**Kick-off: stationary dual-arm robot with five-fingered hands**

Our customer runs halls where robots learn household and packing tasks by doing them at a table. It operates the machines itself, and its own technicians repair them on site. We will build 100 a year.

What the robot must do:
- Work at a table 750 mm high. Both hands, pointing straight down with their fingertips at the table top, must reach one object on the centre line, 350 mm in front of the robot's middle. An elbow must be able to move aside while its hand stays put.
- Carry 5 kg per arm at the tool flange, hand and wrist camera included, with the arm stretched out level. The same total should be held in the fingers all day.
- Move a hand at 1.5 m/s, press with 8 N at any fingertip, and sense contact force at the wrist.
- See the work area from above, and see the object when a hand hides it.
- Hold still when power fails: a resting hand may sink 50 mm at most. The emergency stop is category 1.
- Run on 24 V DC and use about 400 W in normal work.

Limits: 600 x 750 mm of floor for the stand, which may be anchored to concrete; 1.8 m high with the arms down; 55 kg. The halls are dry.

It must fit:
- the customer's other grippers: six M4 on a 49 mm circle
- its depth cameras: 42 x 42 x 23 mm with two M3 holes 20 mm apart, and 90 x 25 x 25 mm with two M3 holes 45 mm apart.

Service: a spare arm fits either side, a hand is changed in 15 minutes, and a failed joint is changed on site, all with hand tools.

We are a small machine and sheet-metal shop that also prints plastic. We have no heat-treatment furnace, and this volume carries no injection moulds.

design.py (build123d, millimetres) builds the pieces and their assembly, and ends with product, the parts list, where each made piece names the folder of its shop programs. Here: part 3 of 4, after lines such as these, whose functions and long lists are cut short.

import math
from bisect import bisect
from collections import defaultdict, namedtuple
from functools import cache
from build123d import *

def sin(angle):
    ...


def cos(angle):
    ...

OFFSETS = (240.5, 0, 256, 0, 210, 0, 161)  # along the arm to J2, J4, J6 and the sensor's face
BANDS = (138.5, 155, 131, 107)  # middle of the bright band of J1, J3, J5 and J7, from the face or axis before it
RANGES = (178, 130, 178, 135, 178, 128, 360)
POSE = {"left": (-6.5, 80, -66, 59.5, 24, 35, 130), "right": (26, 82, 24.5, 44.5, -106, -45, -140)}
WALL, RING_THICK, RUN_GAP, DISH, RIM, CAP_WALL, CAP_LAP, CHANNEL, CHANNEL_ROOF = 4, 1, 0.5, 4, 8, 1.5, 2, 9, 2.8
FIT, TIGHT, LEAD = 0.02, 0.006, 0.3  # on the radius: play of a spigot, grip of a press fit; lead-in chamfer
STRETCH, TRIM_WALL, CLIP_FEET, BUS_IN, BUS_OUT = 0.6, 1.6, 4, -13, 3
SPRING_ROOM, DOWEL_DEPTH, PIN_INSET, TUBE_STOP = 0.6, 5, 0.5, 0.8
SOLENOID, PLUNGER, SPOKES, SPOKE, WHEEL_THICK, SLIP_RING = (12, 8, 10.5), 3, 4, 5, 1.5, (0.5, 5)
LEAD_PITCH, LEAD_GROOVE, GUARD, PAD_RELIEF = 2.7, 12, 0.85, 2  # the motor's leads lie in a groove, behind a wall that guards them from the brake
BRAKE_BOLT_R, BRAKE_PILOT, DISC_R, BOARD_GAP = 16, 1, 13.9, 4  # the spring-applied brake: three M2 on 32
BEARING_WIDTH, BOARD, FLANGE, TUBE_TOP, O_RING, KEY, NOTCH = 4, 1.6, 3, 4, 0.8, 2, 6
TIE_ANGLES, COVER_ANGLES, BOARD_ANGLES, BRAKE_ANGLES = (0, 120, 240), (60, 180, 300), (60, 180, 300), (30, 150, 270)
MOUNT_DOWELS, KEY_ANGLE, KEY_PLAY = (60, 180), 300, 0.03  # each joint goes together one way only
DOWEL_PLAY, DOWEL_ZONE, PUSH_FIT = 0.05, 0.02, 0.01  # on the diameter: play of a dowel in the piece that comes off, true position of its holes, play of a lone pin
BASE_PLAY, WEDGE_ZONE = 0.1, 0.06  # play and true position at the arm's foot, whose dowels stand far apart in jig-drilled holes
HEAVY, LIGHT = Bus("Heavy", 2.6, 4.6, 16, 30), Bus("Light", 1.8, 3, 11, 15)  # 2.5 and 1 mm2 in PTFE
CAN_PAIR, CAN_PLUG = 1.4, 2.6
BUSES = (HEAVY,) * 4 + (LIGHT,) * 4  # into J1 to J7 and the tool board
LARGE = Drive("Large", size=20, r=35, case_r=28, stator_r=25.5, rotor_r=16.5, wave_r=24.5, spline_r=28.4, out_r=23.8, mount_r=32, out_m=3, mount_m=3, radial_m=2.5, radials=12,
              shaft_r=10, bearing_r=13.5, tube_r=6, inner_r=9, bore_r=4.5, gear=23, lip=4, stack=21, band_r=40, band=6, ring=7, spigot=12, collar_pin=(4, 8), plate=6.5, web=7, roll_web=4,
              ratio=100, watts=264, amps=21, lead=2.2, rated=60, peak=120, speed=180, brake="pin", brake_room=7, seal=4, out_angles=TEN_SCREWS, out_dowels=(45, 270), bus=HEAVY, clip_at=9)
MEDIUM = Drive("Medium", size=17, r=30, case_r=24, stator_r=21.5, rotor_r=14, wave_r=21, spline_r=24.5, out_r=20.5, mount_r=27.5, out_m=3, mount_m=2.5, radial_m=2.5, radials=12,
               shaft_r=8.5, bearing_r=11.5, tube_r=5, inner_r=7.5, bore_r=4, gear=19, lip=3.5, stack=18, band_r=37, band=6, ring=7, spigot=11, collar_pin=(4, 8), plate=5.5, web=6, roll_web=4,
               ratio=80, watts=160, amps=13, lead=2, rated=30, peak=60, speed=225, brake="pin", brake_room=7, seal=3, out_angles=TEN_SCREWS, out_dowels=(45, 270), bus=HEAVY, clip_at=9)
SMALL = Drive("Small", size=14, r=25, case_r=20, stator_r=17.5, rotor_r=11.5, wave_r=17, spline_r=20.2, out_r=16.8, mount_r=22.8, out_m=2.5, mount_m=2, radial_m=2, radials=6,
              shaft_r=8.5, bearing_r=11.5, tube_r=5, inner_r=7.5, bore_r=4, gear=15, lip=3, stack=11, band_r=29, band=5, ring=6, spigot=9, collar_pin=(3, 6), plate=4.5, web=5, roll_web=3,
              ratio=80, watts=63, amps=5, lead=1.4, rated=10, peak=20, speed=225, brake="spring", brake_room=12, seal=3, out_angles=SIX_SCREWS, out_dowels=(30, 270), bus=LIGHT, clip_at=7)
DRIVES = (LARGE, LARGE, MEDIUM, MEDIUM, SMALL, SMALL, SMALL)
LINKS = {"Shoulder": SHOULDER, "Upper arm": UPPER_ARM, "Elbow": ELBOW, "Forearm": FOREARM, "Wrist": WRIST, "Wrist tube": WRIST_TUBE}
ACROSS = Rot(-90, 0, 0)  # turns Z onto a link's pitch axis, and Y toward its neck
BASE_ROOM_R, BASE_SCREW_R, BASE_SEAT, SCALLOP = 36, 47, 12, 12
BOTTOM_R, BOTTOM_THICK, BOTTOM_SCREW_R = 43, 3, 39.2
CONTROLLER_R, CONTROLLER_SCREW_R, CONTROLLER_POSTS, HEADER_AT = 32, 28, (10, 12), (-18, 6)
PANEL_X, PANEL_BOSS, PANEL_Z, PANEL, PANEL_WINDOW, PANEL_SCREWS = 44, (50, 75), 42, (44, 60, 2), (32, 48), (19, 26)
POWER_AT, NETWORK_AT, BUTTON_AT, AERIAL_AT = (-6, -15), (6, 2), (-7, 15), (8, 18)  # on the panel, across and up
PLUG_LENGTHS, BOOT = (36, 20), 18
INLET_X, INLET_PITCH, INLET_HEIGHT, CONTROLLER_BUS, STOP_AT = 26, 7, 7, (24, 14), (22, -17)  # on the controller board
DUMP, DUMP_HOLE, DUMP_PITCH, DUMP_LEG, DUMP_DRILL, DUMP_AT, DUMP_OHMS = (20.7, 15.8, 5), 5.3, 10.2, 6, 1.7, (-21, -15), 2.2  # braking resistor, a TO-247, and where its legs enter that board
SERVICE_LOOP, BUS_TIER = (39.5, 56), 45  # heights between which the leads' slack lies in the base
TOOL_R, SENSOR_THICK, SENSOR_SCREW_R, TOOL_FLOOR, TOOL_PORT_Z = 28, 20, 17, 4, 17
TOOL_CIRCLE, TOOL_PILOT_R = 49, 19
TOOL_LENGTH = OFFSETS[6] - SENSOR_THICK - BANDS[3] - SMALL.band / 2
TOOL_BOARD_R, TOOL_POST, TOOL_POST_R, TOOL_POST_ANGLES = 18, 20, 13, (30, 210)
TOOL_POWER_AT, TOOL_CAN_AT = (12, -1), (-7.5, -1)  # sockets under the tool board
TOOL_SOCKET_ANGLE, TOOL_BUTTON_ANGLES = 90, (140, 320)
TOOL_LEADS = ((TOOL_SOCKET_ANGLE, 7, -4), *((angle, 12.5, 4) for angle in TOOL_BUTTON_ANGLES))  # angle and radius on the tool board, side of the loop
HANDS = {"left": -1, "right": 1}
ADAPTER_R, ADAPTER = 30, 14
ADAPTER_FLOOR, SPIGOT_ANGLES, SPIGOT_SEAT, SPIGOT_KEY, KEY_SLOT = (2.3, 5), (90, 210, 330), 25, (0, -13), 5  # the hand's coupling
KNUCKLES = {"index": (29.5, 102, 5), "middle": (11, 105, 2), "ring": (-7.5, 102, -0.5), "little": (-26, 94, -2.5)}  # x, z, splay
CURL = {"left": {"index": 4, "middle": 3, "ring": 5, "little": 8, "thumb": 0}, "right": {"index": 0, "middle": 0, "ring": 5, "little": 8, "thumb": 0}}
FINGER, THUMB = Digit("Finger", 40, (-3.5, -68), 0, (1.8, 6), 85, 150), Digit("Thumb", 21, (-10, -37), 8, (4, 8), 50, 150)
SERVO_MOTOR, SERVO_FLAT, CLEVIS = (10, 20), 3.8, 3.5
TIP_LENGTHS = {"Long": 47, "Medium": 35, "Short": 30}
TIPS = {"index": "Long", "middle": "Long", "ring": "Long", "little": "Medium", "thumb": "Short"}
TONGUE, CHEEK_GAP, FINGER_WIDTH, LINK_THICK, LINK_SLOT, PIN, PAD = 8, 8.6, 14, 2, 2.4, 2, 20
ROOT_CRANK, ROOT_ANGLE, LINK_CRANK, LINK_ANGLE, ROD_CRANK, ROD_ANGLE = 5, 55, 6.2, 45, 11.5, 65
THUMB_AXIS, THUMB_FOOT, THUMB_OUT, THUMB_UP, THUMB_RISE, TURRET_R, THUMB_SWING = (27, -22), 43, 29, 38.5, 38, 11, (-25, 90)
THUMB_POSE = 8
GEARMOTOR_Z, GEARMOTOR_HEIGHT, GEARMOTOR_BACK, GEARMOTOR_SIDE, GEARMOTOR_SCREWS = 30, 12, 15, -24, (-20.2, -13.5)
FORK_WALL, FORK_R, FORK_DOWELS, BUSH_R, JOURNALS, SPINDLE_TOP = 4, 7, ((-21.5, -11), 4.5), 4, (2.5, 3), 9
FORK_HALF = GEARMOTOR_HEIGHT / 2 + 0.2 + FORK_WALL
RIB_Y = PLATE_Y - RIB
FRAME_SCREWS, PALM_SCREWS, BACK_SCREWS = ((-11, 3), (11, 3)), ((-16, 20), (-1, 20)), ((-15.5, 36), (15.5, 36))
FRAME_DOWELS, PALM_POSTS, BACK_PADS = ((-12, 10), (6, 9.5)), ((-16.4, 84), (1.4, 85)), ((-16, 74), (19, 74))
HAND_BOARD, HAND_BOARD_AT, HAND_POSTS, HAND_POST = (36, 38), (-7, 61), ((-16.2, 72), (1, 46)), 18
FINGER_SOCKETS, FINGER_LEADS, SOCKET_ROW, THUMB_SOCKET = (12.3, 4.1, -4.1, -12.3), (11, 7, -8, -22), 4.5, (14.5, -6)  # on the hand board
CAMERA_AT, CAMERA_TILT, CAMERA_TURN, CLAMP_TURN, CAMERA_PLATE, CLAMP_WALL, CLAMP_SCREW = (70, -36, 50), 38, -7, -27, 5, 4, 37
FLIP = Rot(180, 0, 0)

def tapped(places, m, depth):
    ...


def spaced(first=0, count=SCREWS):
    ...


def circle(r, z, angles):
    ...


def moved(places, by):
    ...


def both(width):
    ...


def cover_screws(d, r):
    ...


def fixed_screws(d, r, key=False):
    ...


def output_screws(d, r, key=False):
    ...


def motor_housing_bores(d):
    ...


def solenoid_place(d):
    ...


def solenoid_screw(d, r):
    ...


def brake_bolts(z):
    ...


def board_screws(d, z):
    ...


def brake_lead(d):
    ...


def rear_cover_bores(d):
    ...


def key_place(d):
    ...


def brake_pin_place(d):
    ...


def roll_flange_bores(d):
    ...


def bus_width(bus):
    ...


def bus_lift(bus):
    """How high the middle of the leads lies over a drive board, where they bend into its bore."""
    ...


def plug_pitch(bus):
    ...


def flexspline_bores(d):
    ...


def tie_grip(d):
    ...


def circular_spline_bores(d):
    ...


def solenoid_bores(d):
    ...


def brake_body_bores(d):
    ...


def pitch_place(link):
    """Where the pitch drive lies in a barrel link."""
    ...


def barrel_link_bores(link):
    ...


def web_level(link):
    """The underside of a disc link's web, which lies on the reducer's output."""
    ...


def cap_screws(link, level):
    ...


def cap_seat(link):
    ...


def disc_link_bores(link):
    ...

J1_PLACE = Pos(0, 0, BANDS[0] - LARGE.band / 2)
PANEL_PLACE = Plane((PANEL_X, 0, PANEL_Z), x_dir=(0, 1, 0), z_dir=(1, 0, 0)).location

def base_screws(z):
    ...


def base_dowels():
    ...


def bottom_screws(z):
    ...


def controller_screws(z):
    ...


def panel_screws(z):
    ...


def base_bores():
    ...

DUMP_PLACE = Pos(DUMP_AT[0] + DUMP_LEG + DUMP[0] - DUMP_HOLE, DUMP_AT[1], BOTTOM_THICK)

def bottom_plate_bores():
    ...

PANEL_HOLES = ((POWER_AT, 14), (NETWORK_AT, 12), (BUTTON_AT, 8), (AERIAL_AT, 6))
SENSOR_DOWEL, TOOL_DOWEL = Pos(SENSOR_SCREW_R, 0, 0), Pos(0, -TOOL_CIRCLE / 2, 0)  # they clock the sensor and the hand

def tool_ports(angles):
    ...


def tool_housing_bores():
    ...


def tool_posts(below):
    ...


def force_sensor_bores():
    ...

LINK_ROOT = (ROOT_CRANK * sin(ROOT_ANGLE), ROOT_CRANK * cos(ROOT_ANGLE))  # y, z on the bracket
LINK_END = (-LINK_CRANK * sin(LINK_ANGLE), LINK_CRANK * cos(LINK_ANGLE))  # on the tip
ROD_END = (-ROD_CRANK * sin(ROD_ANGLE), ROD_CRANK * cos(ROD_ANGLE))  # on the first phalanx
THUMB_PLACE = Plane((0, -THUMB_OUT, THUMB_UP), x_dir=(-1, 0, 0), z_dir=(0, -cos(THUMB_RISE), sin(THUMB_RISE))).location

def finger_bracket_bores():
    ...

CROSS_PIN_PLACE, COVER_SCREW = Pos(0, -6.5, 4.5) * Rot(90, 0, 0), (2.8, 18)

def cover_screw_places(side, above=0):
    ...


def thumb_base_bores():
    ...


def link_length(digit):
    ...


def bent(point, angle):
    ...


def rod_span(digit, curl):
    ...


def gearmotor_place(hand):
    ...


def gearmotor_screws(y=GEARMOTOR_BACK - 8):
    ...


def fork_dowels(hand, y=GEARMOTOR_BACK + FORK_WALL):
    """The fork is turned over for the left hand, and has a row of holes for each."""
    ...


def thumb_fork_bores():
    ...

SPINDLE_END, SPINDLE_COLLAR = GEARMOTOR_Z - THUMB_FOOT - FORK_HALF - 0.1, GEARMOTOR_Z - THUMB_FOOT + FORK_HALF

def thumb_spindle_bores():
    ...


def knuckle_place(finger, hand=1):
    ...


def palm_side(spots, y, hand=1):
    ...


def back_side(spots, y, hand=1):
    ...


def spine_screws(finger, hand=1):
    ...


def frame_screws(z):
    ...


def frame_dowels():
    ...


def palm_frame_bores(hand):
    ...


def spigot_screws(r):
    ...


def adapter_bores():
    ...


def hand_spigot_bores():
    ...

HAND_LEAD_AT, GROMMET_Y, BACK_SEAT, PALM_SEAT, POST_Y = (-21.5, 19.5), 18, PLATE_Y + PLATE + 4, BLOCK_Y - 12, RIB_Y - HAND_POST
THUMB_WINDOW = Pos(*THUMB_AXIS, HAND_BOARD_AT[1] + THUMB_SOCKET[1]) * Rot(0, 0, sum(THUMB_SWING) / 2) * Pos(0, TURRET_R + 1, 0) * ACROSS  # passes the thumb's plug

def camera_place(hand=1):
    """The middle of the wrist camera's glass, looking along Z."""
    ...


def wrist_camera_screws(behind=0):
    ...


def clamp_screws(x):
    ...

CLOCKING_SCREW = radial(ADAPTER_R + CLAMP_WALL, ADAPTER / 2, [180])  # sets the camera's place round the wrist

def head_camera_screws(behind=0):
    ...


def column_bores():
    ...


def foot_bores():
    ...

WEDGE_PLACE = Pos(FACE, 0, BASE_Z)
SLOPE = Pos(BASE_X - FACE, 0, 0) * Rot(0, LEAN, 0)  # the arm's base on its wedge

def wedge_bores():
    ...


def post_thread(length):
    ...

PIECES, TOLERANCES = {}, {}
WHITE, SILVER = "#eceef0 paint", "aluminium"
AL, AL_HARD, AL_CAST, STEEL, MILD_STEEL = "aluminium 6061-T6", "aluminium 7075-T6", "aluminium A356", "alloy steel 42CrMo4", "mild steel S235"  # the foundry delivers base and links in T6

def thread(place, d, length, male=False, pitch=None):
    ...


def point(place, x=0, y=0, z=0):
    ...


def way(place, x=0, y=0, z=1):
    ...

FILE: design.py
def threads(bores, more=()):
    found = [thread(b.place, b.d, b.tap) for b in bores if b.tap] + list(more)
    return {"threads": found} if found else {}


def made(name, material, finish, bores=()):
    PIECES[name] = {"folder": name.lower().replace(" ", "_"), "material": material, "finish": finish, **threads(bores)}


def bought(name, what, material, finish, grams, bores=(), more=(), **words):
    PIECES[name] = {"bought": what, "material": material, "finish": finish, "grams": grams, **threads(bores, more), **words}


def true_position(name, bores, *datums, zone=DOWEL_ZONE):
    """Holds a piece's dowel holes to each other, and to its datums: a point on its seat and one on its pilot."""
    holes = [{"at": point(b.place, 0, 0, -b.depth / 2), "d": b.d, "size": "H7", "position": zone} for b in bores if b.ream]
    TOLERANCES[name] = {**({"datums": list(datums)} if datums else {}), "features": holes}


def bearing_name(r):
    return {5: "6700", 6: "6701", 8.5: "6703", 10: "6704"}[r]


def lead_piece(bus, kind):
    return f"Heavy lead {kind}" if bus == HEAVY else f"Lead {kind}"


def list_drive(d, reducer_grams, motor_grams):
    n = d.name
    made(f"{n} motor housing", AL, SILVER, motor_housing_bores(d))
    made(f"{n} rear cover", AL, SILVER, rear_cover_bores(d))
    made(f"{n} roll flange", AL_HARD, SILVER, roll_flange_bores(d))
    for piece in ("output hub", "motor shaft"):
        made(f"{n} {piece}", AL_HARD, SILVER)
    made(f"{n} wire tube", MILD_STEEL, "blackened steel")
    if d.brake == "pin":
        made(f"{n} brake wheel", STEEL, "blackened steel")
        bought(f"{n} slip ring", f"torque-limiting tolerance ring {2 * d.shaft_r:g} x {SLIP_RING[1]}, slips at {1.5 * d.rated / d.ratio:.1f} N m", "spring steel", "steel", 0.5, flexible=True)
    bought(f"Wave washer {2 * d.bearing_r:g}", f"wave spring washer for a {2 * d.bearing_r:g} bearing, free height 1.6, 30 N", "spring steel", "steel", 0.2, flexible=True)
    made(f"Spacer {2 * d.shaft_r:g}", AL, SILVER)
    made(f"{n} shield", "galvanised steel DX51D", "zinc steel")
    made(f"{n} drive board", "FR4", "green plastic")
    made(f"{n} trim ring", "rubber EPDM", "black rubber")
    made(f"{n} seam ring", "rubber EPDM", "black rubber")
    made(f"{n} cap", "PA12", "#33373f paint")
    reducer = f"strain wave reducer size {d.size}, {d.ratio}:1, {d.rated} N m, hat type with crossed-roller bearing, {2 * d.r} x {d.gear + FLANGE}"
    for piece, grams, bores in zip(("flexspline", "circular spline", "wave generator"), reducer_grams, (flexspline_bores(d), circular_spline_bores(d), ())):
        bought(f"{n} {piece}", reducer, "steel", "steel", grams, bores)
    motor = f"frameless brushless motor 24 V {d.watts} W 3000 rpm, {2 * d.stator_r:g} x {d.stack}"
    bought(f"{n} stator", motor, "copper", "copper", motor_grams[0])
    bought(f"{n} rotor", motor, "steel", "blackened steel", motor_grams[1])
    for piece, r in (("O-ring", d.groove_r), ("hub O-ring", d.ledge_r)):
        bought(f"{n} {piece}", f"O-ring NBR {2 * r - O_RING:g} x {O_RING}", "rubber NBR", "black rubber", 0.1)
    bought(f"Shaft seal {2 * d.shaft_r:g}", f"rotary shaft lip seal NBR {2 * d.shaft_r:g} x {2 * d.seal_r:g} x {d.seal}", "rubber NBR", "black rubber", 0.8)
    for r, outer, poles in ((d.shaft_r, d.bearing_r, "steel-backed multipole NdFeB"), (d.tube_r, d.inner_r, "two-pole NdFeB N42SH")):
        bought(f"Encoder ring {2 * r:g}", f"{poles} magnet ring for an encoder, bore {2 * r:g}", "NdFeB", "zinc steel", round(0.055 * r * r, 1))
        for which, share in (("inner", 0.15), ("outer", 0.3)):
            bought(f"Bearing {bearing_name(r)} {which}", f"ball bearing {bearing_name(r)}-2RS C3 {2 * r:g} x {2 * outer:g} x {BEARING_WIDTH}", "steel", "steel", round(share * r, 1))


def list_arm():
    list_drive(LARGE, (200, 140, 85), (195, 70))
    list_drive(MEDIUM, (120, 92, 55), (135, 50))
    list_drive(SMALL, (72, 56, 30), (62, 16))
    for name, link in LINKS.items():
        made(name, AL_CAST, WHITE, (disc_link_bores if link.rim else barrel_link_bores)(link))
    made("Base", AL_CAST, WHITE, base_bores())
    made("Bottom plate", AL, SILVER, bottom_plate_bores())
    made("Panel", AL, "#23284a paint")
    made("Controller board", "FR4", "green plastic")
    made("Tool board", "FR4", "green plastic")
    for bus in (HEAVY, LIGHT):
        bought(lead_piece(bus, "clip"), f"surface-mount cable clip {bus_width(bus):g} wide, tinned, with silicone liner", "brass", "zinc steel", 0.1)
        bought(lead_piece(bus, "sleeve"), f"slit silicone sleeving {2 * bus.lead:.0f} x 0.4", "silicone", "black rubber", 0.1)
        bought(f"{bus.name} bus connector", f"in-line connector, 2 poles 24 V {bus.amps} A ({2 * bus.amps} A for moments) and a CAN pair, keyed", "PA6", "yellow plastic", round(0.1 * bus.amps, 1))
    made("Tool housing", AL, SILVER, tool_housing_bores())
    bought("Brake solenoid", "box solenoid 24 V, 3 W to pull and 0.3 W to hold, sprung 3 mm plunger, stroke 2", "steel", "zinc steel", 6, solenoid_bores(LARGE))
    for piece, grams, bores in (("Brake body", 62, brake_body_bores(SMALL)), ("Brake disc", 5, ())):
        bought(piece, f"spring-applied brake 24 V 5 W 0.2 N m, {2 * SMALL.case_r - 1} x {SMALL.brake_room}", "steel", "blackened steel", grams, bores)
    bought("Braking resistor", f"thick-film power resistor TO-247 {DUMP_OHMS} ohm 100 W, insulated, on thermal paste", "ceramic", "black plastic", 4)
    bought("Computer module", "ARM computer module 5 V 4 W with Ethernet, Wi-Fi and heat sink", "FR4", "black plastic", 30)
    bought("Force sensor", "six-axis force sensor 200 N 7 N m, 24 V CAN", "aluminium", SILVER, 110, force_sensor_bores())
    for (name, (what, finish, grams)), (_, d) in zip(PANEL_PARTS.items(), PANEL_HOLES):
        bought(name, what, "brass", finish, grams, more=[thread(Location(), d, 8, True, 0.75)])
        bought(f"Panel nut {d}", f"panel nut M{d} x 0.75", "brass", "chrome", round(0.07 * d, 1), more=[thread(Pos(0, 0, 2), d, 2, False, 0.75)])
    bought("Power plug", "push-pull plug, 2 poles 30 A (60 A for moments) and 2 signal poles, keyed", "brass", "chrome", 22)
    bought("Plug boot", "bend relief for an 8 lead", "rubber EPDM", "black rubber", 1)
    bought("Rating plate", "self-adhesive polyester plate 0.4, blank", "PET", "#33373f plastic", 1, flexible=True)
    bought("Network plug", "push-pull Ethernet plug, keyed", "brass", "dark grey plastic", 10)
    bought("Tool socket", "M8 socket, 6 poles 24 V 3 A", "brass", "chrome", 3, more=[thread(Location(), 8, 7, True)])
    bought("Tool plug", "M8 plug, 6 poles 3 A, keyed", "brass", "chrome", 3)
    bought("Teach button", "M8 push button 24 V", "brass", "chrome", 3, more=[thread(Location(), 8, 7, True)])
    for m, length, stud in ((2.5, CONTROLLER_POSTS[0], 3), (2.5, CONTROLLER_POSTS[1], 5), (2, BOARD_GAP, 3), (2, TOOL_POST, 2.5), (2, HAND_POST, 4)):
        bought(f"Post {length}", f"hexagon spacer M{m} x {length}, male-female", "brass", "brass", round(0.1 * length, 1),
               more=[thread(Location(), m, stud, True), thread(Pos(0, 0, length), m, post_thread(length))])


def list_dowel_holes():
    for name in ("Shoulder", "Elbow", "Wrist"):
        link, d = LINKS[name], LINKS[name].pitch
        true_position(f"{d.name} motor housing", motor_housing_bores(d), [d.case_r + 1, 0, d.z_seat], [d.case_r - FIT, 0, d.z_seat - 1])
        true_position(name, barrel_link_bores(link), [d.mount_r, link.seam, 0], [d.case_r, link.seam + 1, 0])
    true_position("Wedge", wedge_bores(), zone=WEDGE_ZONE)
    true_position("Base", base_bores())
    true_position("Hand spigot", hand_spigot_bores())
    true_position("Thumb fork", [b for b in thumb_fork_bores() if b.d < BUSH_R])
    for side, hand in HANDS.items():
        true_position(f"{side.title()} palm frame", palm_frame_bores(hand))

def list_hands():
    for side, hand in HANDS.items():
        made(f"{side.title()} palm frame", AL_HARD, SILVER, palm_frame_bores(hand))
        for piece in ("back shell", "palm shell", "thumb cover", "camera bracket"):
            made(f"{side.title()} {piece}", "PA12", "white plastic")
    for digit in (FINGER, THUMB):
        made(f"{digit.name} phalanx", AL_CAST, "chrome")
        made(f"{digit.name} link", "stainless steel 304", "stainless steel")
        # Gear and screw pass 27 %: 12 mm/s when free, and 5 mm/s at the rated force, for which the motor takes 0.85 A
        actuator = f"micro linear servo actuator 8 V 7 W {digit.force} N, {'folded' if digit.fold else 'in line'}, self-locking screw, stroke {rod_span(digit, 0) - rod_span(digit, digit.curl):.0f}"
        bought(f"{digit.name} actuator case", actuator, "aluminium", "blackened steel", 22)
        bought(f"{digit.name} actuator rod", actuator, "brass", "brass", 2.5)
    for name in TIP_LENGTHS:
        made(f"{name} fingertip", AL_CAST, "chrome")
    made("Finger bracket", AL_HARD, SILVER, finger_bracket_bores())
    made("Thumb base", AL_HARD, SILVER, thumb_base_bores())
    made("Thumb fork", AL_HARD, SILVER)
    made("Thumb spindle", STEEL, "blackened steel", thumb_spindle_bores())
    for r in JOURNALS:
        bought(f"Bush {2 * r:g}", f"sintered bronze bush {2 * r:g} x {2 * BUSH_R} x {FORK_WALL}", "bronze", "brass", 0.8)
    PIECES["Washer"] = {"bought": "ISO7089 M3"}
    made("Finger pad", "silicone", "#c3c9d6 rubber")
    made("Camera clamp", "PA12", "white plastic")
    made("Hand adapter", AL, SILVER, adapter_bores())
    made("Hand spigot", AL_HARD, SILVER, hand_spigot_bores())
    bought("Grommet", "sleeve grommet for a 5 hole and a 3.2 lead", "rubber EPDM", "black rubber", 0.1)
    made("Hand board", "FR4", "green plastic")
    for piece, grams in (("Gearmotor case", 20), ("Gearmotor shaft", 4)):
        bought(piece, "worm gear servo 8 V 3 W 0.8 N m, self-locking, hollow shaft", "steel", "steel", grams)
    PIECES["Insert"] = {"bought": "INSERT M3x6"}
    for length in (TONGUE, 10, 12, FINGER_WIDTH):
        PIECES[f"Pin {length}"] = {"bought": f"ISO2338 {PIN}x{length}"}
    for name, what, grams, screws in (("Wrist camera", "stereo depth camera D405, USB 5 V 1.5 W", 56, wrist_camera_screws()), ("Head camera", "stereo depth camera D435, USB 5 V 3.5 W", 68, head_camera_screws())):
        bought(name, what, "aluminium", "#e4e6e9 paint", grams, tapped(screws, 3, 4))
        bought(f"{name} glass", what, "glass", "black plastic", 4)


def list_stand():
    made("Foot", AL, SILVER, foot_bores())
    made("Column", "aluminium 6063-T6", SILVER, column_bores())
    made("Wedge", AL, SILVER, wedge_bores())
    made("Side plate", AL, SILVER)
    made("Head bracket", "aluminium 5052-H32", SILVER)
    for side in HANDS:
        made(f"{side.title()} foot cover", "aluminium 5052-H32", SILVER)
    bought("Floor anchor", "concrete screw 14 x 100 with flanged hexagon head", "steel", "zinc steel", 48)
    bought("USB plug", "USB-C plug, angled", "PVC", "black plastic", 4)
    bought("Gusset", "die-cast corner bracket 90 x 90 for slot 10 profile", "aluminium", SILVER, 410)
    bought("Slot nut", "slot nut M6 for slot 10, with spring ball", "steel", "zinc steel", 19, more=[thread(Pos(0, 0, 3), 6, 9.5)])
    bought("Wrap", "self-adhesive PVC film 0.3", "PVC", "#0a35e0 plastic", 18, flexible=True)
    bought("Cable tie", "cable tie 550 x 4.8", "PA6", "black plastic", 4)
    bought("Coupler", "USB 3 repeater coupler 5 V on an adhesive pad", "ABS", "black plastic", 25)
    bought("Splice", "lever splice connector, 3 poles 24 V 20 A", "PA6", "#f0704a plastic", 6)
    for name in STRAP_SIZES:
        bought(name, "hook-and-loop strap 12 wide, smooth-backed", "fabric", "#4a4c58 plastic", 3, flexible=True)


PANEL_PARTS = {"Power socket": ("push-pull panel socket, 2 poles 24 V 30 A (60 A for moments) and 2 signal poles", "chrome", 14), "Network socket": ("Ethernet panel socket M12", "chrome", 10),
               "Power button": ("push button 8 mm 24 V", "chrome", 4), "Aerial post": ("SMA panel jack", "brass", 2)}
STRAP_SIZES = {"Upper strap": (36.9, 51.5), "Middle strap": (35.4, 50), "Forearm strap": (31, 46), "Elbow strap": (30.8, 56), "Wrist strap": (29.1, 42, 0)}
# Each strap: its piece, the link that it is on, its place along that link, its offset toward the cap, the side on which the conduit lies.
STRAPS = {"left": (("Upper strap", 2, 138, 0, -8), ("Forearm strap", 4, 74.5, 1.2, 53), ("Wrist strap", 6, 86, 0, 35)),
          "right": (("Middle strap", 2, 108, 0, -16), ("Elbow strap", 4, 61, 4.2, -19), ("Wrist strap", 6, 86, 0, 114))}

# ---------------------------------------------------------------- Placing, joining and order of assembly
PLACES, BODIES = defaultdict(list), {"frame": []}
JOINS, JOINTS, STOPS, LOOPS, COUPLES, DRIVEN, TOOLS, CABLES, BENDS, ORDER = ([] for _ in range(10))
SCREW_NAMES = {"ISO4762": "Cap screw", "ISO10642": "Sunk screw", "ISO7380": "Button screw", "ISO4026": "Set screw"}
UP, DOWN = (0, 0, 1), (0, 0, -1)


def latest(piece):
    return f"{piece}-{len(PLACES[piece])}"


def copy(piece, place, body):
    PLACES[piece].append(place)
    BODIES.setdefault(body, []).append(latest(piece))
    return latest(piece)


def step(steps, names, place, source, travel):
    steps.append({"put": list(names), **({"from": way(place, *source), "travel": travel} if any("put" in s for s in steps) else {})})


def fit(steps, piece, place, body, source=UP, travel=30, **joins):
    """Places a copy, puts it in from a side of its own, and joins it: press=other, glue=other."""
    name = copy(piece, place, body)
    step(steps, [name], place, source, travel)
    JOINS.extend([name, other, how] for how, other in joins.items())
    return name


def fit_group(steps, name, group, place, source, travel):
    steps.append({"group": name, "steps": group})
    step(steps, ["@" + name], place, source, travel)


def screw(steps, standard, m, length, places, body, deep=0):
    piece = f"{SCREW_NAMES[standard]} M{m}x{length}"
    PIECES[piece] = {"bought": f"{standard} M{m}x{length}", **({"finish": "zinc steel"} if m > 4 or standard == "ISO7380" else {})}
    sides = defaultdict(list)
    for place in places:
        sides[tuple(round(c, 3) for c in way(place))].append(place)
    for group in sides.values():
        step(steps, [copy(piece, p, body) for p in group], group[0], UP, length + deep + 2)


def dowels(steps, d, length, places, body, holder):
    """Hardened pins that stand on these places, pressed into the holder."""
    piece = f"Dowel {d:g}x{length}"
    bought(piece, f"hardened dowel pin ISO 8734 {d:g} x {length}", "steel", "steel", round(0.006 * d * d * length, 2))
    for place in places:
        fit(steps, piece, place, body, UP, length + 2, press=holder)


def hinge(name, on, moves, place, axis=UP, **words):
    JOINTS.append({"name": name, "type": "hinge", "on": on, "moves": moves, "at": point(place), "axis": way(place, *axis), **words})


def bearing(steps, r, place, inner, outer, source, travel=30):
    rings = [copy(f"Bearing {bearing_name(r)} {which}", place, body) for which, body in (("inner", inner), ("outer", outer))]
    step(steps, rings, place, source, travel)
    return rings


def cable(d, finish, *corners, beside=0):
    """A lead through corners (body, place, x, y, z), each rounded to a little over three diameters, its own or those of the lead beside it."""
    points, through = [Vector(point(*c[1:])) for c in corners], []
    ways = [(b - a).normalized() for a, b in zip(points, points[1:])]
    for corner, p, before, after in zip(corners, points, ways[:1] + ways, ways + ways[-1:]):
        run = 3.15 * max(d, beside) * math.tan(math.radians(before.get_angle(after)) / 2)
        for q, w in ((p - before * run, before), (p + after * run, after)) if run > 0.6 else ((p, (before + after).normalized()),):
            through.append([corner[0], [round(c, 2) for c in q], [round(c, 3) for c in w]])
    CABLES.append({"d": d, "finish": finish, "through": through})


def hose(d, finish, *spots):
    """A lead that hangs in a free curve through spots (body, place, x, y, z)."""
    points = [Vector(point(*s[1:])) for s in spots]
    ways = [(b - a).normalized() for a, b in zip(points, points[1:])]
    CABLES.append({"d": d, "finish": finish, "through": [[s[0], [round(c, 2) for c in p], [round(c, 3) for c in (a + b).normalized()]]
                                                         for s, p, a, b in zip(spots, points, ways[:1] + ways, ways + ways[-1:])]})


def build_drive(d, joint, at, out, on, moves, kind, bus):
    """One joint drive as a group. at is the place of its fixed parts, out that of its output; bus leaves it for the next."""
    n, steps, rotor, size, level = d.name, [], f"{joint} rotor", f"{2 * d.shaft_r:g}", lambda z: at * Pos(0, 0, z)
    housing = fit(steps, f"{n} motor housing", at, on)
    stator = fit(steps, f"{n} stator", at, on, DOWN, 35, glue=housing)
    spindle = []
    shaft = fit(spindle, f"{n} motor shaft", at, rotor)
    front = bearing(spindle, d.shaft_r, level(d.z_wall), rotor, on, UP, 25)
    fit(spindle, "Key", at * key_place(d), rotor, UP, 5)
    magnets = fit(spindle, f"{n} rotor", at, rotor, DOWN, 45)
    fit(spindle, f"Spacer {size}", level(d.z_rear + BEARING_WIDTH), rotor, DOWN)
    rear = bearing(spindle, d.shaft_r, level(d.z_rear), rotor, on, DOWN, 20)
    if d.brake == "spring":
        dowels(spindle, PIN, 4, [at * p for p in moved(brake_pin_place(d), -2.9)], rotor, shaft)
    fit_group(steps, rotor, spindle, at, DOWN, 70)
    fit(steps, f"Shaft seal {size}", level(d.z_seal), on, press=housing)
    closure = []
    cover = fit(closure, f"{n} rear cover", at, on)
    fit(closure, f"Wave washer {2 * d.bearing_r:g}", level(d.z_rear - SPRING_ROOM), on, UP, 10)
    fit(closure, f"{n} shield", level(d.z_cover), on, UP, 5, glue=cover)
    fit_group(steps, f"{joint} cover", closure, at, DOWN, 30)
    screw(steps, "ISO10642", 2, 5, [at * p for p in cover_screws(d, d.case_r - 0.2)], on)
    length = 14 if kind == "pitch" else 8
    dowels(steps, d.mount_m, length, [at * p for p in circle(d.mount_r, d.z_gear + DOWEL_DEPTH - length, MOUNT_DOWELS)], on, housing)
    fit(steps, f"{n} O-ring", level(d.z_gear + O_RING / 2), on)
    reducer = [copy(f"{n} flexspline", at, on), copy(f"{n} circular spline", out, moves), copy(f"{n} wave generator", at, rotor)]
    step(steps, reducer, at, UP, 30)
    screw(steps, "ISO4762", d.mount_m, 12, [at * p for p in circle(d.mount_r, d.z_gear + tie_grip(d), TIE_ANGLES)], on)
    inner = [bearing(steps, d.tube_r, level(z), moves, rotor, source, 15) for z, source in ((d.z_wave - BEARING_WIDTH, UP), (d.z_brake, DOWN))]
    fit(steps, f"{n} hub O-ring", out * Pos(0, 0, -O_RING / 2), moves, UP, 8)
    dowels(steps, d.mount_m, 2 * d.roll_web, [out * p for p in circle(d.out_r, FLANGE - d.roll_web, d.out_dowels)], moves, reducer[1])
    output = []
    hub = fit(output, f"{n} output hub", out, moves)
    tube = fit(output, f"{n} wire tube", out, moves, DOWN, 10, press=hub)
    fit_group(steps, f"{joint} output", output, at, UP, 80)
    if kind == "roll":
        flange = fit(steps, f"{n} roll flange", out, moves, UP, 10)
        screw(steps, "ISO10642", d.out_m, 2 * d.roll_web, [out * p for p in circle(d.out_r, FLANGE + d.roll_web, d.out_angles)], moves)
        for frame, screws, body, holder in ((at, fixed_screws, on, reducer[0]), (out, output_screws, moves, flange)):
            dowels(steps, *d.collar_pin, [frame * p for p in screws(d, d.pin_r, key=True)], body, holder)
    if d.brake == "pin":
        fit(steps, "Brake solenoid", at * solenoid_place(d), on, UP, 20)
        screw(steps, "ISO10642", 2, 5, [at * p for p in solenoid_screw(d, d.cover_r - 0.2)], on)
        brake = []
        wheel = fit(brake, f"{n} brake wheel", at, rotor)
        slip = fit(brake, f"{n} slip ring", level(d.z_rear - SLIP_RING[1]), rotor, UP, 8, press=wheel)
        fit_group(steps, f"{joint} brake", brake, at, DOWN, 20)
        JOINS.append([slip, shaft, "press"])
    else:
        step(steps, [copy("Brake body", at, on), copy("Brake disc", at, rotor)], at, DOWN, 20)
        screw(steps, "ISO4762", 2, 16, [at * p for p in brake_bolts(d.z_brake)], on)
        step(steps, [copy(f"Post {BOARD_GAP}", at * p, on) for p in board_screws(d, d.z_brake)], at, DOWN, 8)
    fit(steps, f"Encoder ring {size}", level(d.z_brake - 2), rotor, DOWN, 10, glue=shaft)
    fit(steps, f"Encoder ring {2 * d.tube_r:g}", level(d.z_magnet), moves, DOWN, 10, glue=tube)
    board = fit(steps, f"{n} drive board", level(d.z_board) * FLIP, on, UP, 10)
    fit(steps, lead_piece(bus, "clip"), at * Pos(0, d.clip_at, d.z_board - BOARD) * FLIP, on, UP, 5, solder=board)  # reflowed with the board's parts
    screw(steps, "ISO4762", 2, 6 if d.brake == "pin" else 4, [at * p for p in board_screws(d, d.z_board - BOARD)], on)
    JOINS.extend([[front[0], shaft, "press"], [front[1], housing, "glue"], [rear[0], shaft, "press"], [reducer[2], shaft, "press"],
                  [inner[0][1], reducer[2], "press"], [inner[1][1], shaft, "press"], [hub, reducer[1], "press"]])
    hinge(rotor, on, rotor, at, UP if kind == "roll" else DOWN)
    COUPLES.append({"follows": rotor, "drive": joint, "ratio": d.ratio, "between": [reducer[2], reducer[1]], "unit": True})
    DRIVEN.append({"joint": joint, "by": [stator, magnets], "rated": d.rated, "peak": d.peak, "speed": d.speed, "brake": True})
    for y, colour in zip((-LEAD_PITCH, 0, LEAD_PITCH), ("yellow", "blue", "green")):
        cable(d.lead, f"{colour} rubber", *((on, at, d.lead_r, y, z) for z in (d.z_cover + 1.5, d.z_board)))
    cable(0.8, "white rubber", *((on, at, *brake_lead(d), z) for z in (d.z_cover - SOLENOID[2] if d.brake == "pin" else d.z_brake, d.z_board)))
    return steps


def arm_frames(side):
    """The base's frame, then each link's: at its pitch axis, and the last at the sensor's face."""
    frames = [Rot(0, 0, 0 if side == "left" else 180) * WEDGE_PLACE * SLOPE]
    for k, (offset, angle) in enumerate(zip(OFFSETS, POSE[side])):
        frames.append(frames[-1] * Pos(0, 0, offset) * (Rot(0, angle, 0) if k % 2 else Rot(0, 0, angle)))
    return frames


def arm_bodies(side):
    return ["frame", *(f"{side} {name.lower()}" for name in LINKS), f"{side} hand"]


def drive_places(side, k):
    """Where the fixed parts and the output of joint k's drive lie."""
    frames = arm_frames(side)
    if k % 2:
        return [frame * pitch_place(list(LINKS.values())[k - 1]) for frame in frames[k:k + 2]]
    at = frames[k] * Pos(0, 0, BANDS[k // 2] - DRIVES[k].band / 2)
    return at, at * Rot(0, 0, POSE[side][k])


# The bus in each link: corners (x, y, distance below the pitch axis, twist) before and after the connector, which lies so far along the run between them.
# Its service loop lets the connector come 25 out of a barrel link's mouth, or out of the bay under a disc link's cap
BUS_RUNS = {"Shoulder": (((0, 0, 88, 0), (0, 21, 88, 90), (-19, 17, 87, 90)), ((-19, -17, 85, 90), (2, -19, 77, 90), (0, 30, 54, 0), (0, 43.5, 30, 0)), 0.5),
            "Upper arm": (((0, 41.6, 0, 0), (0, 41.6, 10.3, 0)), ((0, 35, 33.3, 0), (0, 35, 45, 0), (-4, -10, 73, 90), (17, -8, 73, 90), (14, 25, 73, 45), (0, 28, 84.5, 0)), 0.5),
            "Elbow": (((0, 0, 87, 0), (0, 20, 87, 90), (-18, 17, 85, 90)), ((-18, -17, 83, 90), (2, -16, 76, 90), (0, 28, 51, 0), (0, 39.5, 27, 0)), 0.5),
            "Forearm": (((0, 37.5, 0, 0), (0, 37.5, 9, 0)), ((0, 32, 28, 0), (0, 32, 39, 0), (-5, -6, 61, 90), (13, -4, 62, 90), (13, 22, 60, 45), (0, 24, 68.2, 0)), 0.45),
            "Wrist": (((0, 0, 69, 0), (0, 17, 69, 90), (-15, 13, 68, 90)), ((-15, -13, 66, 90), (2, -15, 60, 90), (0, 26, 42, 0), (0, 42, 20, 0)), 0.5),
            "Wrist tube": (((0, 28.5, 0, 0), (0, 28.5, 7.2, 0)), ((0, 22.4, 22.5, 0), (0, 22.4, 34.5, 0), (-3, 3, 40.5, 90), (13.5, 3, 40.5, 90), (13, 19, 40, 45), (0, 22.5, 44.2, 0)), 0.48)}


def bus_level(d, bus):
    return d.z_board - BOARD - bus_lift(bus)


def bus_leads(bus):
    """24 V, the CAN pair and 0 V: side, diameter and finish."""
    return (-1, bus.lead, "red rubber"), (0, CAN_PAIR, "white rubber"), (1, bus.lead, "black rubber")


def lay_bus(steps, bus, before, after, share):
    """From one board to the next. The three leads lie side by side along X of each corner (body, place, y, z), and the connector parts them."""
    body, pitch = before[-1][0], (bus.lead + CAN_PAIR) / 2
    start, end = (Vector(point(c[1], 0, *c[2:])) for c in (before[-1], after[0]))
    run = end - start
    middle = Plane(start + run * share, x_dir=run.cross(Vector(way(before[-1][1], 1, 0, 0))).cross(run), z_dir=run).location
    steps.append({"put": [copy(f"{bus.name} bus connector", middle, body)], "in_place": "threaded"})
    for side, d, finish in bus_leads(bus):
        spots = lambda corners: [(*c[:2], side * pitch, *c[2:]) for c in corners]
        cable(d, finish, *spots(before), (body, middle, side * plug_pitch(bus), 0, -bus.length / 2), beside=bus.lead)
        cable(d, finish, (body, middle, side * plug_pitch(bus), 0, bus.length / 2), *spots(after), beside=bus.lead)


def through_bore(side, k):
    """From the board of joint k's drive through its clip and its wire tube, in which the leads twist."""
    d, (at, out), (on, moves) = DRIVES[k], drive_places(side, k), arm_bodies(side)[k:k + 2]
    level = bus_level(d, BUSES[k + 1])
    return (on, at, d.clip_at + BUS_OUT, level), (on, at, 0, level), (on, at, 0, d.z_brake + 6), (moves, out, 0, -8)


def join_bus(side, k):
    """Mates the connector that feeds joint k, while the link that it lies in is still open."""
    body, frame, (*runs, share) = arm_bodies(side)[k], arm_frames(side)[k] * (Location() if k % 2 else FLIP), BUS_RUNS[list(LINKS)[k - 1]]
    before, after = ([(body, frame * Pos(x, y, -down) * Rot(0, twist, 0), 0, 0) for x, y, down, twist in run] for run in runs)
    lay_bus(ORDER, BUSES[k], [*through_bore(side, k - 1), *before], [*after, (body, drive_places(side, k)[0], BUS_IN, bus_level(DRIVES[k], BUSES[k]))], share)


def build_controller(plate):
    stack, z, tops = [], BOTTOM_THICK, []
    fit(stack, "Bottom plate", plate, "frame")
    fit(stack, "Braking resistor", plate * DUMP_PLACE, "frame", UP, 10)
    fit(stack, "Washer", plate * DUMP_PLACE * Pos(0, 0, DUMP[2]), "frame", UP, 5)
    screw(stack, "ISO4762", 3, 8, [plate * DUMP_PLACE * Pos(0, 0, DUMP[2] + 0.5)], "frame")
    for length, board in zip(CONTROLLER_POSTS, ("Controller board", "Computer module")):
        step(stack, [copy(f"Post {length}", plate * p, "frame") for p in controller_screws(z)], plate, UP, 10)
        fit(stack, board, plate * Pos(0, 0, z + length), "frame", UP, 10)
        z += length + BOARD
        tops.append(z)
    screw(stack, "ISO4762", 2.5, 5, [plate * p for p in controller_screws(z)], "frame")
    leg = BOTTOM_THICK + DUMP[2] / 2
    for y in both(DUMP_PITCH):
        cable(1.2, "zinc steel", *(("frame", plate * Pos(*DUMP_AT), x, y, z) for x, z in ((DUMP_LEG, leg), (0, leg), (0, tops[0] - BOARD))))
    return stack, tops


def wire_base(steps, at, plate, tops):
    """Every lead to the controller has a service loop: it is plugged in with the controller held 60 out of the base's open foot."""
    inside, (across, level), (low, high) = PANEL_X + PANEL[2] - 10, (POWER_AT[0], PANEL_Z + POWER_AT[1]), SERVICE_LOOP

    def looped(d, finish, start, y, rise, far, x, z):
        cable(d, finish, ("frame", at, inside, *start), *(("frame", plate, u, y, v) for u, v in (*rise, (far, high), (far, low), (x, low), (x, z))))

    for y, colour in zip(both(INLET_PITCH), ("red", "black")):
        looped(HEAVY.lead, f"{colour} rubber", (across + y, level), across + y, ((31, level + 4), (31, high)), 0, INLET_X, tops[0] + INLET_HEIGHT)
    looped(CAN_PAIR, "yellow rubber", (across - 4, level + 4), STOP_AT[1], ((28, level + 8), (28, high)), 4, STOP_AT[0], tops[0] + 3)
    for (y, up), x, d in ((NETWORK_AT, 17, 2.4), (BUTTON_AT, 15, 1.6), (AERIAL_AT, 13, 1.2)):
        looped(d, "grey rubber", (y, PANEL_Z + up), y, ((32, PANEL_Z + up), (20, high)), -14, x, tops[1])
    (x, y), under, drive = CONTROLLER_BUS, bus_level(LARGE, HEAVY), at * J1_PLACE
    outlet = plate * Pos(x, y) * Rot(0, 0, -90)
    loop = (plate * Pos(-22, y + 4, BUS_TIER) * Rot(0, 0, -45), plate * Pos(-22, -22, BUS_TIER) * Rot(0, 45, 0), drive * Pos(0, -29, under) * Rot(0, 20, 0))
    lay_bus(steps, HEAVY, [("frame", outlet, 0, z) for z in (tops[0], BUS_TIER)], [*(("frame", place, 0, 0) for place in loop), ("frame", drive, BUS_IN, under)], 0.4)


def build_base(side, at):
    """Takes J1's drive, the panel and last the controller on the bench, and then goes onto its wedge."""
    steps, face, sockets, plate, panel = [], [], [], at * Pos(0, 0, 0.2), at * PANEL_PLACE
    base = fit(steps, "Base", at, "frame")
    fit(steps, "Rating plate", at, "frame", (1, 0, 0), 10, glue=base)
    fit_roll_drive(steps, side, 0)
    fit(face, "Panel", panel, "frame")
    for name, (spot, d) in zip(PANEL_PARTS, PANEL_HOLES):
        sockets.append(fit(face, name, panel * Pos(*spot, PANEL[2]), "frame", UP, 15))
        fit(face, f"Panel nut {d}", panel * Pos(*spot, -2), "frame", DOWN, 15)
    fit_group(steps, f"{side} panel", face, panel, UP, 20)
    screw(steps, "ISO7380", 2.5, 6, [panel * p for p in panel_screws(PANEL[2])], "frame")
    stack, tops = build_controller(plate)
    wire_base(steps, at, plate, tops)
    fit_group(steps, f"{side} controller", stack, at, DOWN, 60)
    screw(steps, "ISO10642", 2.5, 8, [plate * p for p in bottom_screws(0)], "frame")
    dowels(ORDER, 5, 16, [at * p for p in moved(base_dowels(), -10)], "frame", f"Wedge-{list(POSE).index(side) + 1}")
    fit_group(ORDER, f"{side} base", steps, at, UP, 30)
    screw(ORDER, "ISO4762", 5, 20, [at * p for p in base_screws(BASE_SEAT)], "frame")
    for name, socket, spot in zip(("Power plug", "Network plug"), sockets, (POWER_AT, NETWORK_AT)):
        fit(ORDER, name, panel * Pos(*spot, PANEL[2] + 4), "frame", UP, 10, press=socket)  # it latches
    fit(ORDER, "Plug boot", panel * Pos(*POWER_AT, PANEL[2] + 4 + PLUG_LENGTHS[0]), "frame", UP, 10, glue=latest("Power plug"))


def fasten_collar(steps, d, screws, at, body):
    screw(steps, "ISO10642", d.radial_m, radial_length(d), [at * p for p in screws(d, d.band_r - RING_THICK - 0.15)], body)


def fit_roll_drive(steps, side, k):
    d, joint, (at, out), (on, moves) = DRIVES[k], f"{side} J{k + 1}", drive_places(side, k), arm_bodies(side)[k:k + 2]
    fit_group(steps, f"{joint} drive", build_drive(d, joint, at, out, on, moves, "roll", BUSES[k + 1]), at, UP, 80)
    fasten_collar(steps, d, fixed_screws, at, on)


def close_roll_joint(side, k, carried):
    d, (at, out), (on, moves) = DRIVES[k], drive_places(side, k), arm_bodies(side)[k:k + 2]
    fasten_collar(ORDER, d, output_screws, out, moves)
    for z, body, seat in ((-RUN_GAP - d.ring + 0.2, on, latest(["Base", *LINKS][k])), (d.band + 0.2, moves, carried)):
        wrap(f"{d.name} trim ring", at * Pos(0, 0, z), body, seat, "press")  # a closed band: stretched over the link, then rolled over the screws


def build_barrel(side, k):
    """The barrel link before pitch joint k takes that joint's drive on the bench. Its inlet lead hangs out of its neck, and is plugged in before the link goes on."""
    d, joint, (at, out), (on, moves), frame, steps = DRIVES[k], f"{side} J{k + 1}", drive_places(side, k), arm_bodies(side)[k:k + 2], arm_frames(side)[k], []
    barrel = fit(steps, list(LINKS)[k - 1], frame, on)
    fit_group(steps, f"{joint} drive", build_drive(d, joint, at, out, on, moves, "pitch", BUSES[k + 1]), at, UP, 60)
    screw(steps, "ISO4762", d.mount_m, 20 if d.mount_m > 2 else 16, [at * p for p in circle(d.mount_r, d.z_gear + tie_grip(d), spaced(30))], on)
    fit(steps, f"{d.name} seam ring", at * Pos(0, 0, d.z_seat), on, UP, 35, press=latest(f"{d.name} motor housing"))  # stretched on
    join_bus(side, k)
    fit_group(ORDER, on, steps, frame, UP, 20)
    close_roll_joint(side, k - 1, barrel)


def build_disc(side, k):
    """The disc link before roll joint k. As that joint's drive goes in, a cord draws its inlet lead through the channel; connector, sleeve and cap follow."""
    (name, link), body, at = list(LINKS.items())[k - 1], arm_bodies(side)[k], arm_frames(side)[k] * FLIP
    d, web = link.pitch, web_level(link)
    disc = fit(ORDER, name, at, body, (0, 1, 0), 40)
    screw(ORDER, "ISO10642", d.out_m, 2 * d.web - 2, [at * ACROSS * p for p in circle(d.out_r, web + d.web, d.out_angles)], body)
    fit_roll_drive(ORDER, side, k)
    join_bus(side, k)
    wrap(lead_piece(link.roll.bus, "sleeve"), at * Pos(0, web + CHANNEL_ROOF - link.roll.bus.lead / 2 - 0.45, 2 - link.radius), body, disc, "glue")
    fit(ORDER, f"{d.name} cap", at * ACROSS * Pos(0, 0, link.rim), body, UP, 12)
    screw(ORDER, "ISO10642", 2, 8, [at * ACROSS * p for p in cap_screws(link, link.rim + cap_seat(link))], body)


def build_arm(side):
    frames, bodies = arm_frames(side), arm_bodies(side)
    for k, angle in enumerate(POSE[side]):
        hinge(f"{side} J{k + 1}", *bodies[k:k + 2], frames[k + 1] if k % 2 else frames[k] * Pos(0, 0, BANDS[k // 2]), (0, 1, 0) if k % 2 else UP, range=[-RANGES[k] - angle, RANGES[k] - angle])
    build_base(side, frames[0])
    for k in (1, 3, 5):
        build_barrel(side, k)
        build_disc(side, k + 1)
    out = drive_places(side, 6)[1]
    loop_to_tool(through_bore(side, 6), out, bodies[7])
    close_roll_joint(side, 6, build_tool(side, out * Pos(0, 0, SMALL.band), frames[7], bodies[7]))
    build_hand(side, frames[7], bodies[7])
    build_camera(side, frames[7], bodies[7])
    dress_arm(side, frames, bodies)


def loop_to_tool(feed, out, body):
    """The supply pair and the CAN pair lie in a loose turn on the last roll flange, so that they are plugged in with the tool end held 40 off."""
    high, low, pitch = SMALL.band + TOOL_LENGTH - TOOL_FLOOR - TOOL_POST - BOARD - 1.1, FLANGE + SMALL.roll_web + 1, (LIGHT.lead + CAN_PAIR) / 2
    (x, y), (u, v) = TOOL_POWER_AT, TOOL_CAN_AT
    turn = lambda r, first, last: [(r * cos(a), r * sin(a), low) for a in range(first, last + 1, 30)]
    loops = (((-2.3, 0, high), (-2.3, 15.5, high - 1), (-13, 10, low), *turn(14.3, 180, 270), (x - 1, y - 11, high), (x - 1, y - 2.5, high)),
             ((1.6, 0, high), (1.6, -19, high), (13, -13.5, high), *turn(18.6, 345, 435), (u, 17, low), (u, v + 7, high), (u, v + 2.8, high)),
             ((-0.5, 0, high), (-0.5, 18.5, high - 1), (-14.5, 11.5, low), *turn(16.4, 180, 270), (x + 1, y - 12, high - 1.6), (x + 1, y - 2.5, high)))
    for (side, d, finish), spots in zip(bus_leads(LIGHT), loops):
        cable(d, finish, *((*c[:2], side * pitch, *c[2:]) for c in feed[:-1]), (body, out, spots[0][0], 0, -4), *((body, out, *spot) for spot in spots))


def radial_length(d):
    return 2 * round((d.band_r - RING_THICK - d.r + 1.6 * d.radial_m) / 2)


def wrap(piece, place, body, other, how):
    name = copy(piece, place, body)
    ORDER.append({"put": [name], "in_place": "threaded" if how == "press" else "wound"})
    JOINS.append([name, other, how])


def build_tool(side, at, face, body):
    steps = []
    housing = fit(steps, "Tool housing", at, body)
    dowels(steps, 3, 8, [at * SENSOR_DOWEL * Pos(0, 0, TOOL_LENGTH - TOOL_FLOOR)], body, housing)
    sensor = fit(steps, "Force sensor", face, body, UP, 10)
    screw(steps, "ISO4762", 4, 10, [at * p * FLIP for p in circle(SENSOR_SCREW_R, TOOL_LENGTH - TOOL_FLOOR, spaced(45, 4))], body)
    ports = [at * p for p in tool_ports((TOOL_SOCKET_ANGLE, *TOOL_BUTTON_ANGLES))]
    fit(steps, "Tool socket", ports[0], body, UP, 10)
    for port in ports[1:]:
        fit(steps, "Teach button", port, body, UP, 10)
    top = TOOL_LENGTH - TOOL_FLOOR - TOOL_POST
    step(steps, [copy(f"Post {TOOL_POST}", at * p, body) for p in tool_posts(0)], at, DOWN, 35)
    fit(steps, "Tool board", at * Pos(0, 0, top - BOARD), body, DOWN, 20)
    screw(steps, "ISO4762", 2, 5, [at * p for p in tool_posts(TOOL_POST + BOARD)], body)
    # Each lead has a loop, and is plugged in before the board goes into the housing
    high = TOOL_LENGTH - TOOL_FLOOR - 1.2
    cable(1.4, "grey rubber", *((body, at, 0, y, z) for y, z in ((0, TOOL_LENGTH + 2), (0, high), (-20, high), (-20, top + 8), (0, top + 8), (0, top + 3))))
    for angle, end, aside in TOOL_LEADS:
        corners = ((TOOL_R - 7, 0, TOOL_PORT_Z), (end - 8.5, aside, TOOL_PORT_Z - 3), (end - 8.5, aside, high), (end, 0, high), (end, 0, top + 3))
        cable(1.2, "grey rubber", *((body, at * Rot(0, 0, angle), *corner) for corner in corners))
    fit_group(ORDER, f"{side} tool end", steps, at, UP, 15)
    # The arm is rated 5 kg at its flange, less 0.6 for the hand. In the grasp, 100 further out, J6's rated torque holds 3 kg, and its peak the full load
    TOOLS.append({"on": sensor, "at": point(face), "payload_kg": 4.4})
    return housing


def build_digit(digit, name, steps, bracket, at, on, curl, tip, **words):
    """A finger or the thumb on its bracket: the actuator pulls the first phalanx round, and the link curls the tip."""
    spot = lambda yz: at * Pos(0, *yz)
    toward = lambda a, b: spot(a) * Rot(math.degrees(math.atan2(a[0] - b[0], b[1] - a[1])), 0, 0)
    middle, eye, tail, span = bent((0, digit.first), curl), bent(ROD_END, curl), digit.tail, link_length(digit)
    reach = math.dist(middle, LINK_ROOT)
    bend = math.degrees(math.atan2(middle[0] - LINK_ROOT[0], LINK_ROOT[1] - middle[1]) % math.tau - math.acos((reach ** 2 + LINK_CRANK ** 2 - span ** 2) / (2 * reach * LINK_CRANK))) - LINK_ANGLE
    end = tuple(a + b for a, b in zip(middle, bent(LINK_END, bend)))
    first, second, link, case, rod = (f"{name} {word}" for word in ("phalanx", "tip", "link", "actuator", "rod"))
    last, palm = spot(middle) * Rot(bend, 0, 0), (0, -1, 0)

    def pin(yz, length, body, holder):
        fit(steps, f"Pin {length}", spot(yz) * Rot(0, 90, 0) * Pos(0, 0, -length / 2), body, UP, 16, press=holder)

    fit(steps, f"{digit.name} link", toward(LINK_ROOT, end) * Rot(0, -90, 0) * Pos(0, 0, -LINK_THICK / 2), link, (1, 0, 0), 10)
    pin(LINK_ROOT, TONGUE, on, bracket)
    fingertip = fit(steps, f"{tip} fingertip", last, second, UP, 15)
    pin(end, TONGUE, second, fingertip)
    phalanx = fit(steps, f"{digit.name} phalanx", at * Rot(curl, 0, 0), first, (0, 1, 0), 20)
    pin((0, 0), FINGER_WIDTH, on, bracket)
    pin(middle, FINGER_WIDTH, first, phalanx)
    actuator = [copy(f"{digit.name} actuator case", toward(tail, eye), case), copy(f"{digit.name} actuator rod", toward(tail, eye) * Pos(0, 0, rod_span(digit, curl)), rod)]
    step(steps, actuator, at, palm, 15)
    pin(tail, 12, on, bracket)
    pin(eye, FINGER_WIDTH, first, phalanx)
    fit(steps, "Finger pad", last * Pos(0, 0, TIP_LENGTHS[tip] - PAD), second, UP, 20, snap=fingertip)
    travel = [round(rod_span(digit, curl) - rod_span(digit, angle), 3) for angle in (0, digit.curl)]
    hinge(f"{name} tail", on, case, spot(tail), (1, 0, 0))
    JOINTS.append({"name": name, "type": "slide", "on": case, "moves": rod, "at": point(spot(eye)), "axis": way(toward(tail, eye), *DOWN), "range": travel, **words})
    hinge(f"{name} knuckle", on, first, at, (1, 0, 0))
    hinge(f"{name} middle joint", first, second, spot(middle), (1, 0, 0))
    hinge(f"{name} link pivot", on, link, spot(LINK_ROOT), (1, 0, 0))
    LOOPS.extend({"between": pair, "at": point(spot(yz)), "axis": way(at, 1, 0, 0)} for pair, yz in (([rod, first], eye), ([link, second], end)))
    STOPS.extend({"joint": name, "at": value, "between": actuator[::-1]} for value in travel)
    DRIVEN.append({"joint": name, "by": actuator, "rated": digit.force, "peak": 1.3 * digit.force, "speed": 12, "brake": True})

def build_hand(side, at, body):
    """Built and tried on the bench, on its spigot; it goes onto the arm whole."""
    hand, title, bench, palm, back = HANDS[side], side.title(), [], (0, -1, 0), (0, 1, 0)
    spigot = fit(bench, "Hand spigot", at, body)
    dowels(bench, 3, 8, [at * p for p in (*moved(frame_dowels(), -4), Pos(*SPIGOT_KEY, ADAPTER_FLOOR[0] + 8.2) * FLIP)], body, spigot)
    frame = fit(bench, f"{title} palm frame", at, body, UP, 10)
    screw(bench, "ISO10642", 4, 16, [at * p for p in frame_screws(ADAPTER_FLOOR[1] + 0.3)], body)
    for finger in KNUCKLES:
        steps, knuckle = [], at * knuckle_place(finger, hand)
        fist = {"after": {f"{side} thumb swing": THUMB_SWING[1] - THUMB_POSE}} if finger == "index" else {}  # with the thumb opposed, it closes on the thumb
        build_digit(FINGER, f"{side} {finger}", steps, fit(steps, "Finger bracket", knuckle, body), knuckle, body, CURL[side][finger], TIPS[finger], **fist)
        fit_group(bench, f"{side} {finger} finger", steps, at, palm, 40)
        screw(bench, "ISO10642", 2.5, 6, [at * p for p in spine_screws(finger, hand)], body)
    axis = at * Pos(hand * THUMB_AXIS[0], THUMB_AXIS[1], 0)
    motor, swing, turret, steps = at * gearmotor_place(hand), axis * Rot(0, 0, hand * THUMB_POSE), f"{side} thumb base", []
    foot = swing * Pos(0, 0, THUMB_FOOT)
    fork = fit(steps, "Thumb fork", motor, body)
    for r, turn in zip(JOURNALS, (FLIP, Location())):
        fit(steps, f"Bush {2 * r:g}", axis * Pos(0, 0, GEARMOTOR_Z) * turn * Pos(0, 0, FORK_HALF - FORK_WALL), body, UP, 6, press=fork)
    servo = [copy("Gearmotor case", motor, body), copy("Gearmotor shaft", swing * Pos(0, 0, GEARMOTOR_Z), turret)]
    step(steps, servo, at, palm, 25)
    fit(steps, "Thumb spindle", foot, turret, UP, 25)
    fit(steps, "Washer", foot * Pos(0, 0, SPINDLE_END) * FLIP, turret, UP, 5)
    screw(steps, "ISO7380", 3, 6, [foot * Pos(0, 0, SPINDLE_END - 0.5) * FLIP], turret)
    dowels(bench, 2.5, 8, [motor * p for p in moved(fork_dowels(hand), -4.5)], body, frame)
    fit_group(bench, f"{side} thumb drive", steps, at, palm, 20)
    screw(bench, "ISO4762", 3, 20, [motor * p for p in gearmotor_screws()], body)
    hinge(f"{side} thumb swing", body, turret, axis * Pos(0, 0, GEARMOTOR_Z), (0, 0, hand), range=[angle - THUMB_POSE for angle in THUMB_SWING])
    DRIVEN.append({"joint": f"{side} thumb swing", "by": servo, "rated": 0.8, "peak": 1.2, "speed": 100, "brake": True})
    step(bench, [copy(f"Post {HAND_POST}", at * p, body) for p in palm_side(HAND_POSTS + PALM_POSTS, RIB_Y, hand)], at, palm, 30)
    fit(bench, "Hand board", at * palm_side([HAND_BOARD_AT], POST_Y, hand)[0], body, UP, 20)
    screw(bench, "ISO4762", 2, 5, [at * p for p in palm_side(HAND_POSTS, POST_Y - BOARD, hand)], body)
    shell = fit(bench, f"{title} back shell", at, body, back, 30)
    fit(bench, "Grommet", at * back_side([HAND_LEAD_AT], GROMMET_Y, hand)[0], body, UP, 10, press=shell)
    screw(bench, "ISO10642", 2, 8, [at * p for p in back_side(BACK_SCREWS, BACK_SEAT, hand)], body)
    fit(bench, f"{title} palm shell", at, body, palm, 35)
    screw(bench, "ISO10642", 2, 16, [at * p for p in palm_side(PALM_SCREWS, PALM_SEAT, hand)], body)
    screw(bench, "ISO10642", 2, 6, [at * p for p in palm_side(PALM_POSTS, POST_Y - 2.6, hand)], body)
    steps = []
    base = fit(steps, "Thumb base", foot, turret)
    build_digit(THUMB, f"{side} thumb", steps, base, foot * THUMB_PLACE, turret, CURL[side]["thumb"], TIPS["thumb"])
    for name, x in HANDS.items():
        fit(steps, f"{name.title()} thumb cover", foot, turret, (x, 0, 0), 12)
        screw(steps, "ISO10642", 2, 6, [foot * p for p in cover_screw_places(x, 2.6)], turret)
    fit_group(bench, f"{side} thumb", steps, at, UP, 15)
    fit(bench, "Pin 10", foot * CROSS_PIN_PLACE * Pos(0, 0, -11), turret, UP, 35, press=base)
    wire_hand(side, at, body, motor, foot)
    socket = []
    dowels(socket, 3, 8, [at * TOOL_DOWEL * Pos(0, 0, 4) * FLIP], body, fit(socket, "Hand adapter", at, body))
    fit_group(ORDER, f"{side} adapter", socket, at, UP, 10)
    screw(ORDER, "ISO4762", 4, 12, [at * p for p in circle(TOOL_CIRCLE / 2, 6, spaced())], body)
    fit_group(ORDER, f"{side} finished hand", bench, at, UP, 15)
    screw(ORDER, "ISO4762", 4, 12, [at * p for p in spigot_screws(SPIGOT_SEAT)], body)
    fit(ORDER, "Tool plug", PLACES["Tool socket"][-1] * Pos(0, 0, 3), body, UP, 10, press=latest("Tool socket"))  # it latches


def build_camera(side, at, body):
    hand, title = HANDS[side], side.title()
    eye, turn, mount = at * camera_place(hand), at * Rot(0, 0, CLAMP_TURN if hand > 0 else 180 - CLAMP_TURN), []
    bracket = fit(mount, f"{title} camera bracket", at, body)
    for place in clamp_screws(0.5):
        fit(mount, "Insert", turn * place, body, UP, 8, press=bracket)  # melted in
    step(mount, [copy(piece, eye, body) for piece in ("Wrist camera", "Wrist camera glass")], eye, UP, 30)
    screw(mount, "ISO7380", 3, 8, [eye * p for p in wrist_camera_screws(CAMERA_PLATE)], body)
    ORDER.extend([{"group": f"{side} camera", "steps": mount}, {"put": [f"@{side} camera"], "path": [[8 * c for c in way(at, *DOWN)], [50 * c for c in way(turn, 1, 0, 0)]]}])
    fit(ORDER, "Camera clamp", turn, body, (-1, 0, 0), 35)  # with the bracket it is a split clamp on the adapter; only its screws are listed
    screw(ORDER, "ISO7380", 3, 8, [turn * p for p in CLOCKING_SCREW], body)
    screw(ORDER, "ISO4762", 3, 12, [turn * p for p in clamp_screws(-5.5)], body)


def wire_hand(side, at, body, motor, foot):
    """Each drive's four-core lead to the hand board, and the hand's lead from the tool socket."""
    hand, turret, level = HANDS[side], f"{side} thumb base", POST_Y - BOARD - 1.5
    spot = lambda x, y, z: (body, at, hand * x, y, z)
    on_board = lambda x, z: spot(HAND_BOARD_AT[0] + x, level, HAND_BOARD_AT[1] + z)
    edge, top = (HAND_BOARD_AT[1] + z for z in both(HAND_BOARD[1]))
    for finger, place, x, over in zip(KNUCKLES, PLACES["Finger actuator case"][-4:], FINGER_SOCKETS, FINGER_LEADS):
        start = [(0, -SERVO_FLAT - 0.4, 46), (-hand, -SERVO_FLAT - 0.8, 60)] if finger == "little" else [(-6 * hand, -2, 51), (-16 * hand, -8, 51)] if finger == "index" else [(0, -SERVO_FLAT, 51), (0, -7, 50)]
        cable(1, "grey rubber", *((f"{side} {finger} actuator", place, *p) for p in start), spot(over, level, top + (4.6 if finger == "little" else 1)), on_board(x, SOCKET_ROW + 6), on_board(x, SOCKET_ROW + 3))
    x, z = THUMB_SOCKET
    cable(1, "grey rubber", (body, motor, -44, GEARMOTOR_BACK - 6, hand * 5), on_board(-x - 6.2, z - 9), on_board(-x - 6.2, z), on_board(-x - 2.8, z))
    # The thumb's lead is plugged in through the palm shell's window before that shell goes on, and its slack then lies in the thumb's sleeve
    cable(1, "grey rubber", (f"{side} thumb actuator", PLACES["Thumb actuator case"][-1], -hand * 5.4, 8, 7), (turret, foot, hand * 5.4, -3, 12), (turret, foot, hand * 5.4, 6, 12),
          *((body, at, hand * p[0], *p[1:]) for p in (point(THUMB_WINDOW, 0, 0, out) for out in (-4.3, 4.3))), on_board(x + 6, z), on_board(x + 2.8, z))
    port, (x, z) = at * Rot(0, 0, TOOL_SOCKET_ANGLE), HAND_LEAD_AT
    cable(3.2, "black rubber", (body, port, TOOL_R + 8.5, 0, TOOL_PORT_Z - TOOL_LENGTH - SENSOR_THICK + 4), (body, port, TOOL_R + 8.5, 0, ADAPTER), spot(x, 29, z), spot(x, -5, z),
          spot(x - 2, -14.5, edge - 2.5), spot(HAND_BOARD_AT[0], level - 0.4, edge - 1.5))


WORLD = Location()
SPLICE_AT = (20, -64, -6)
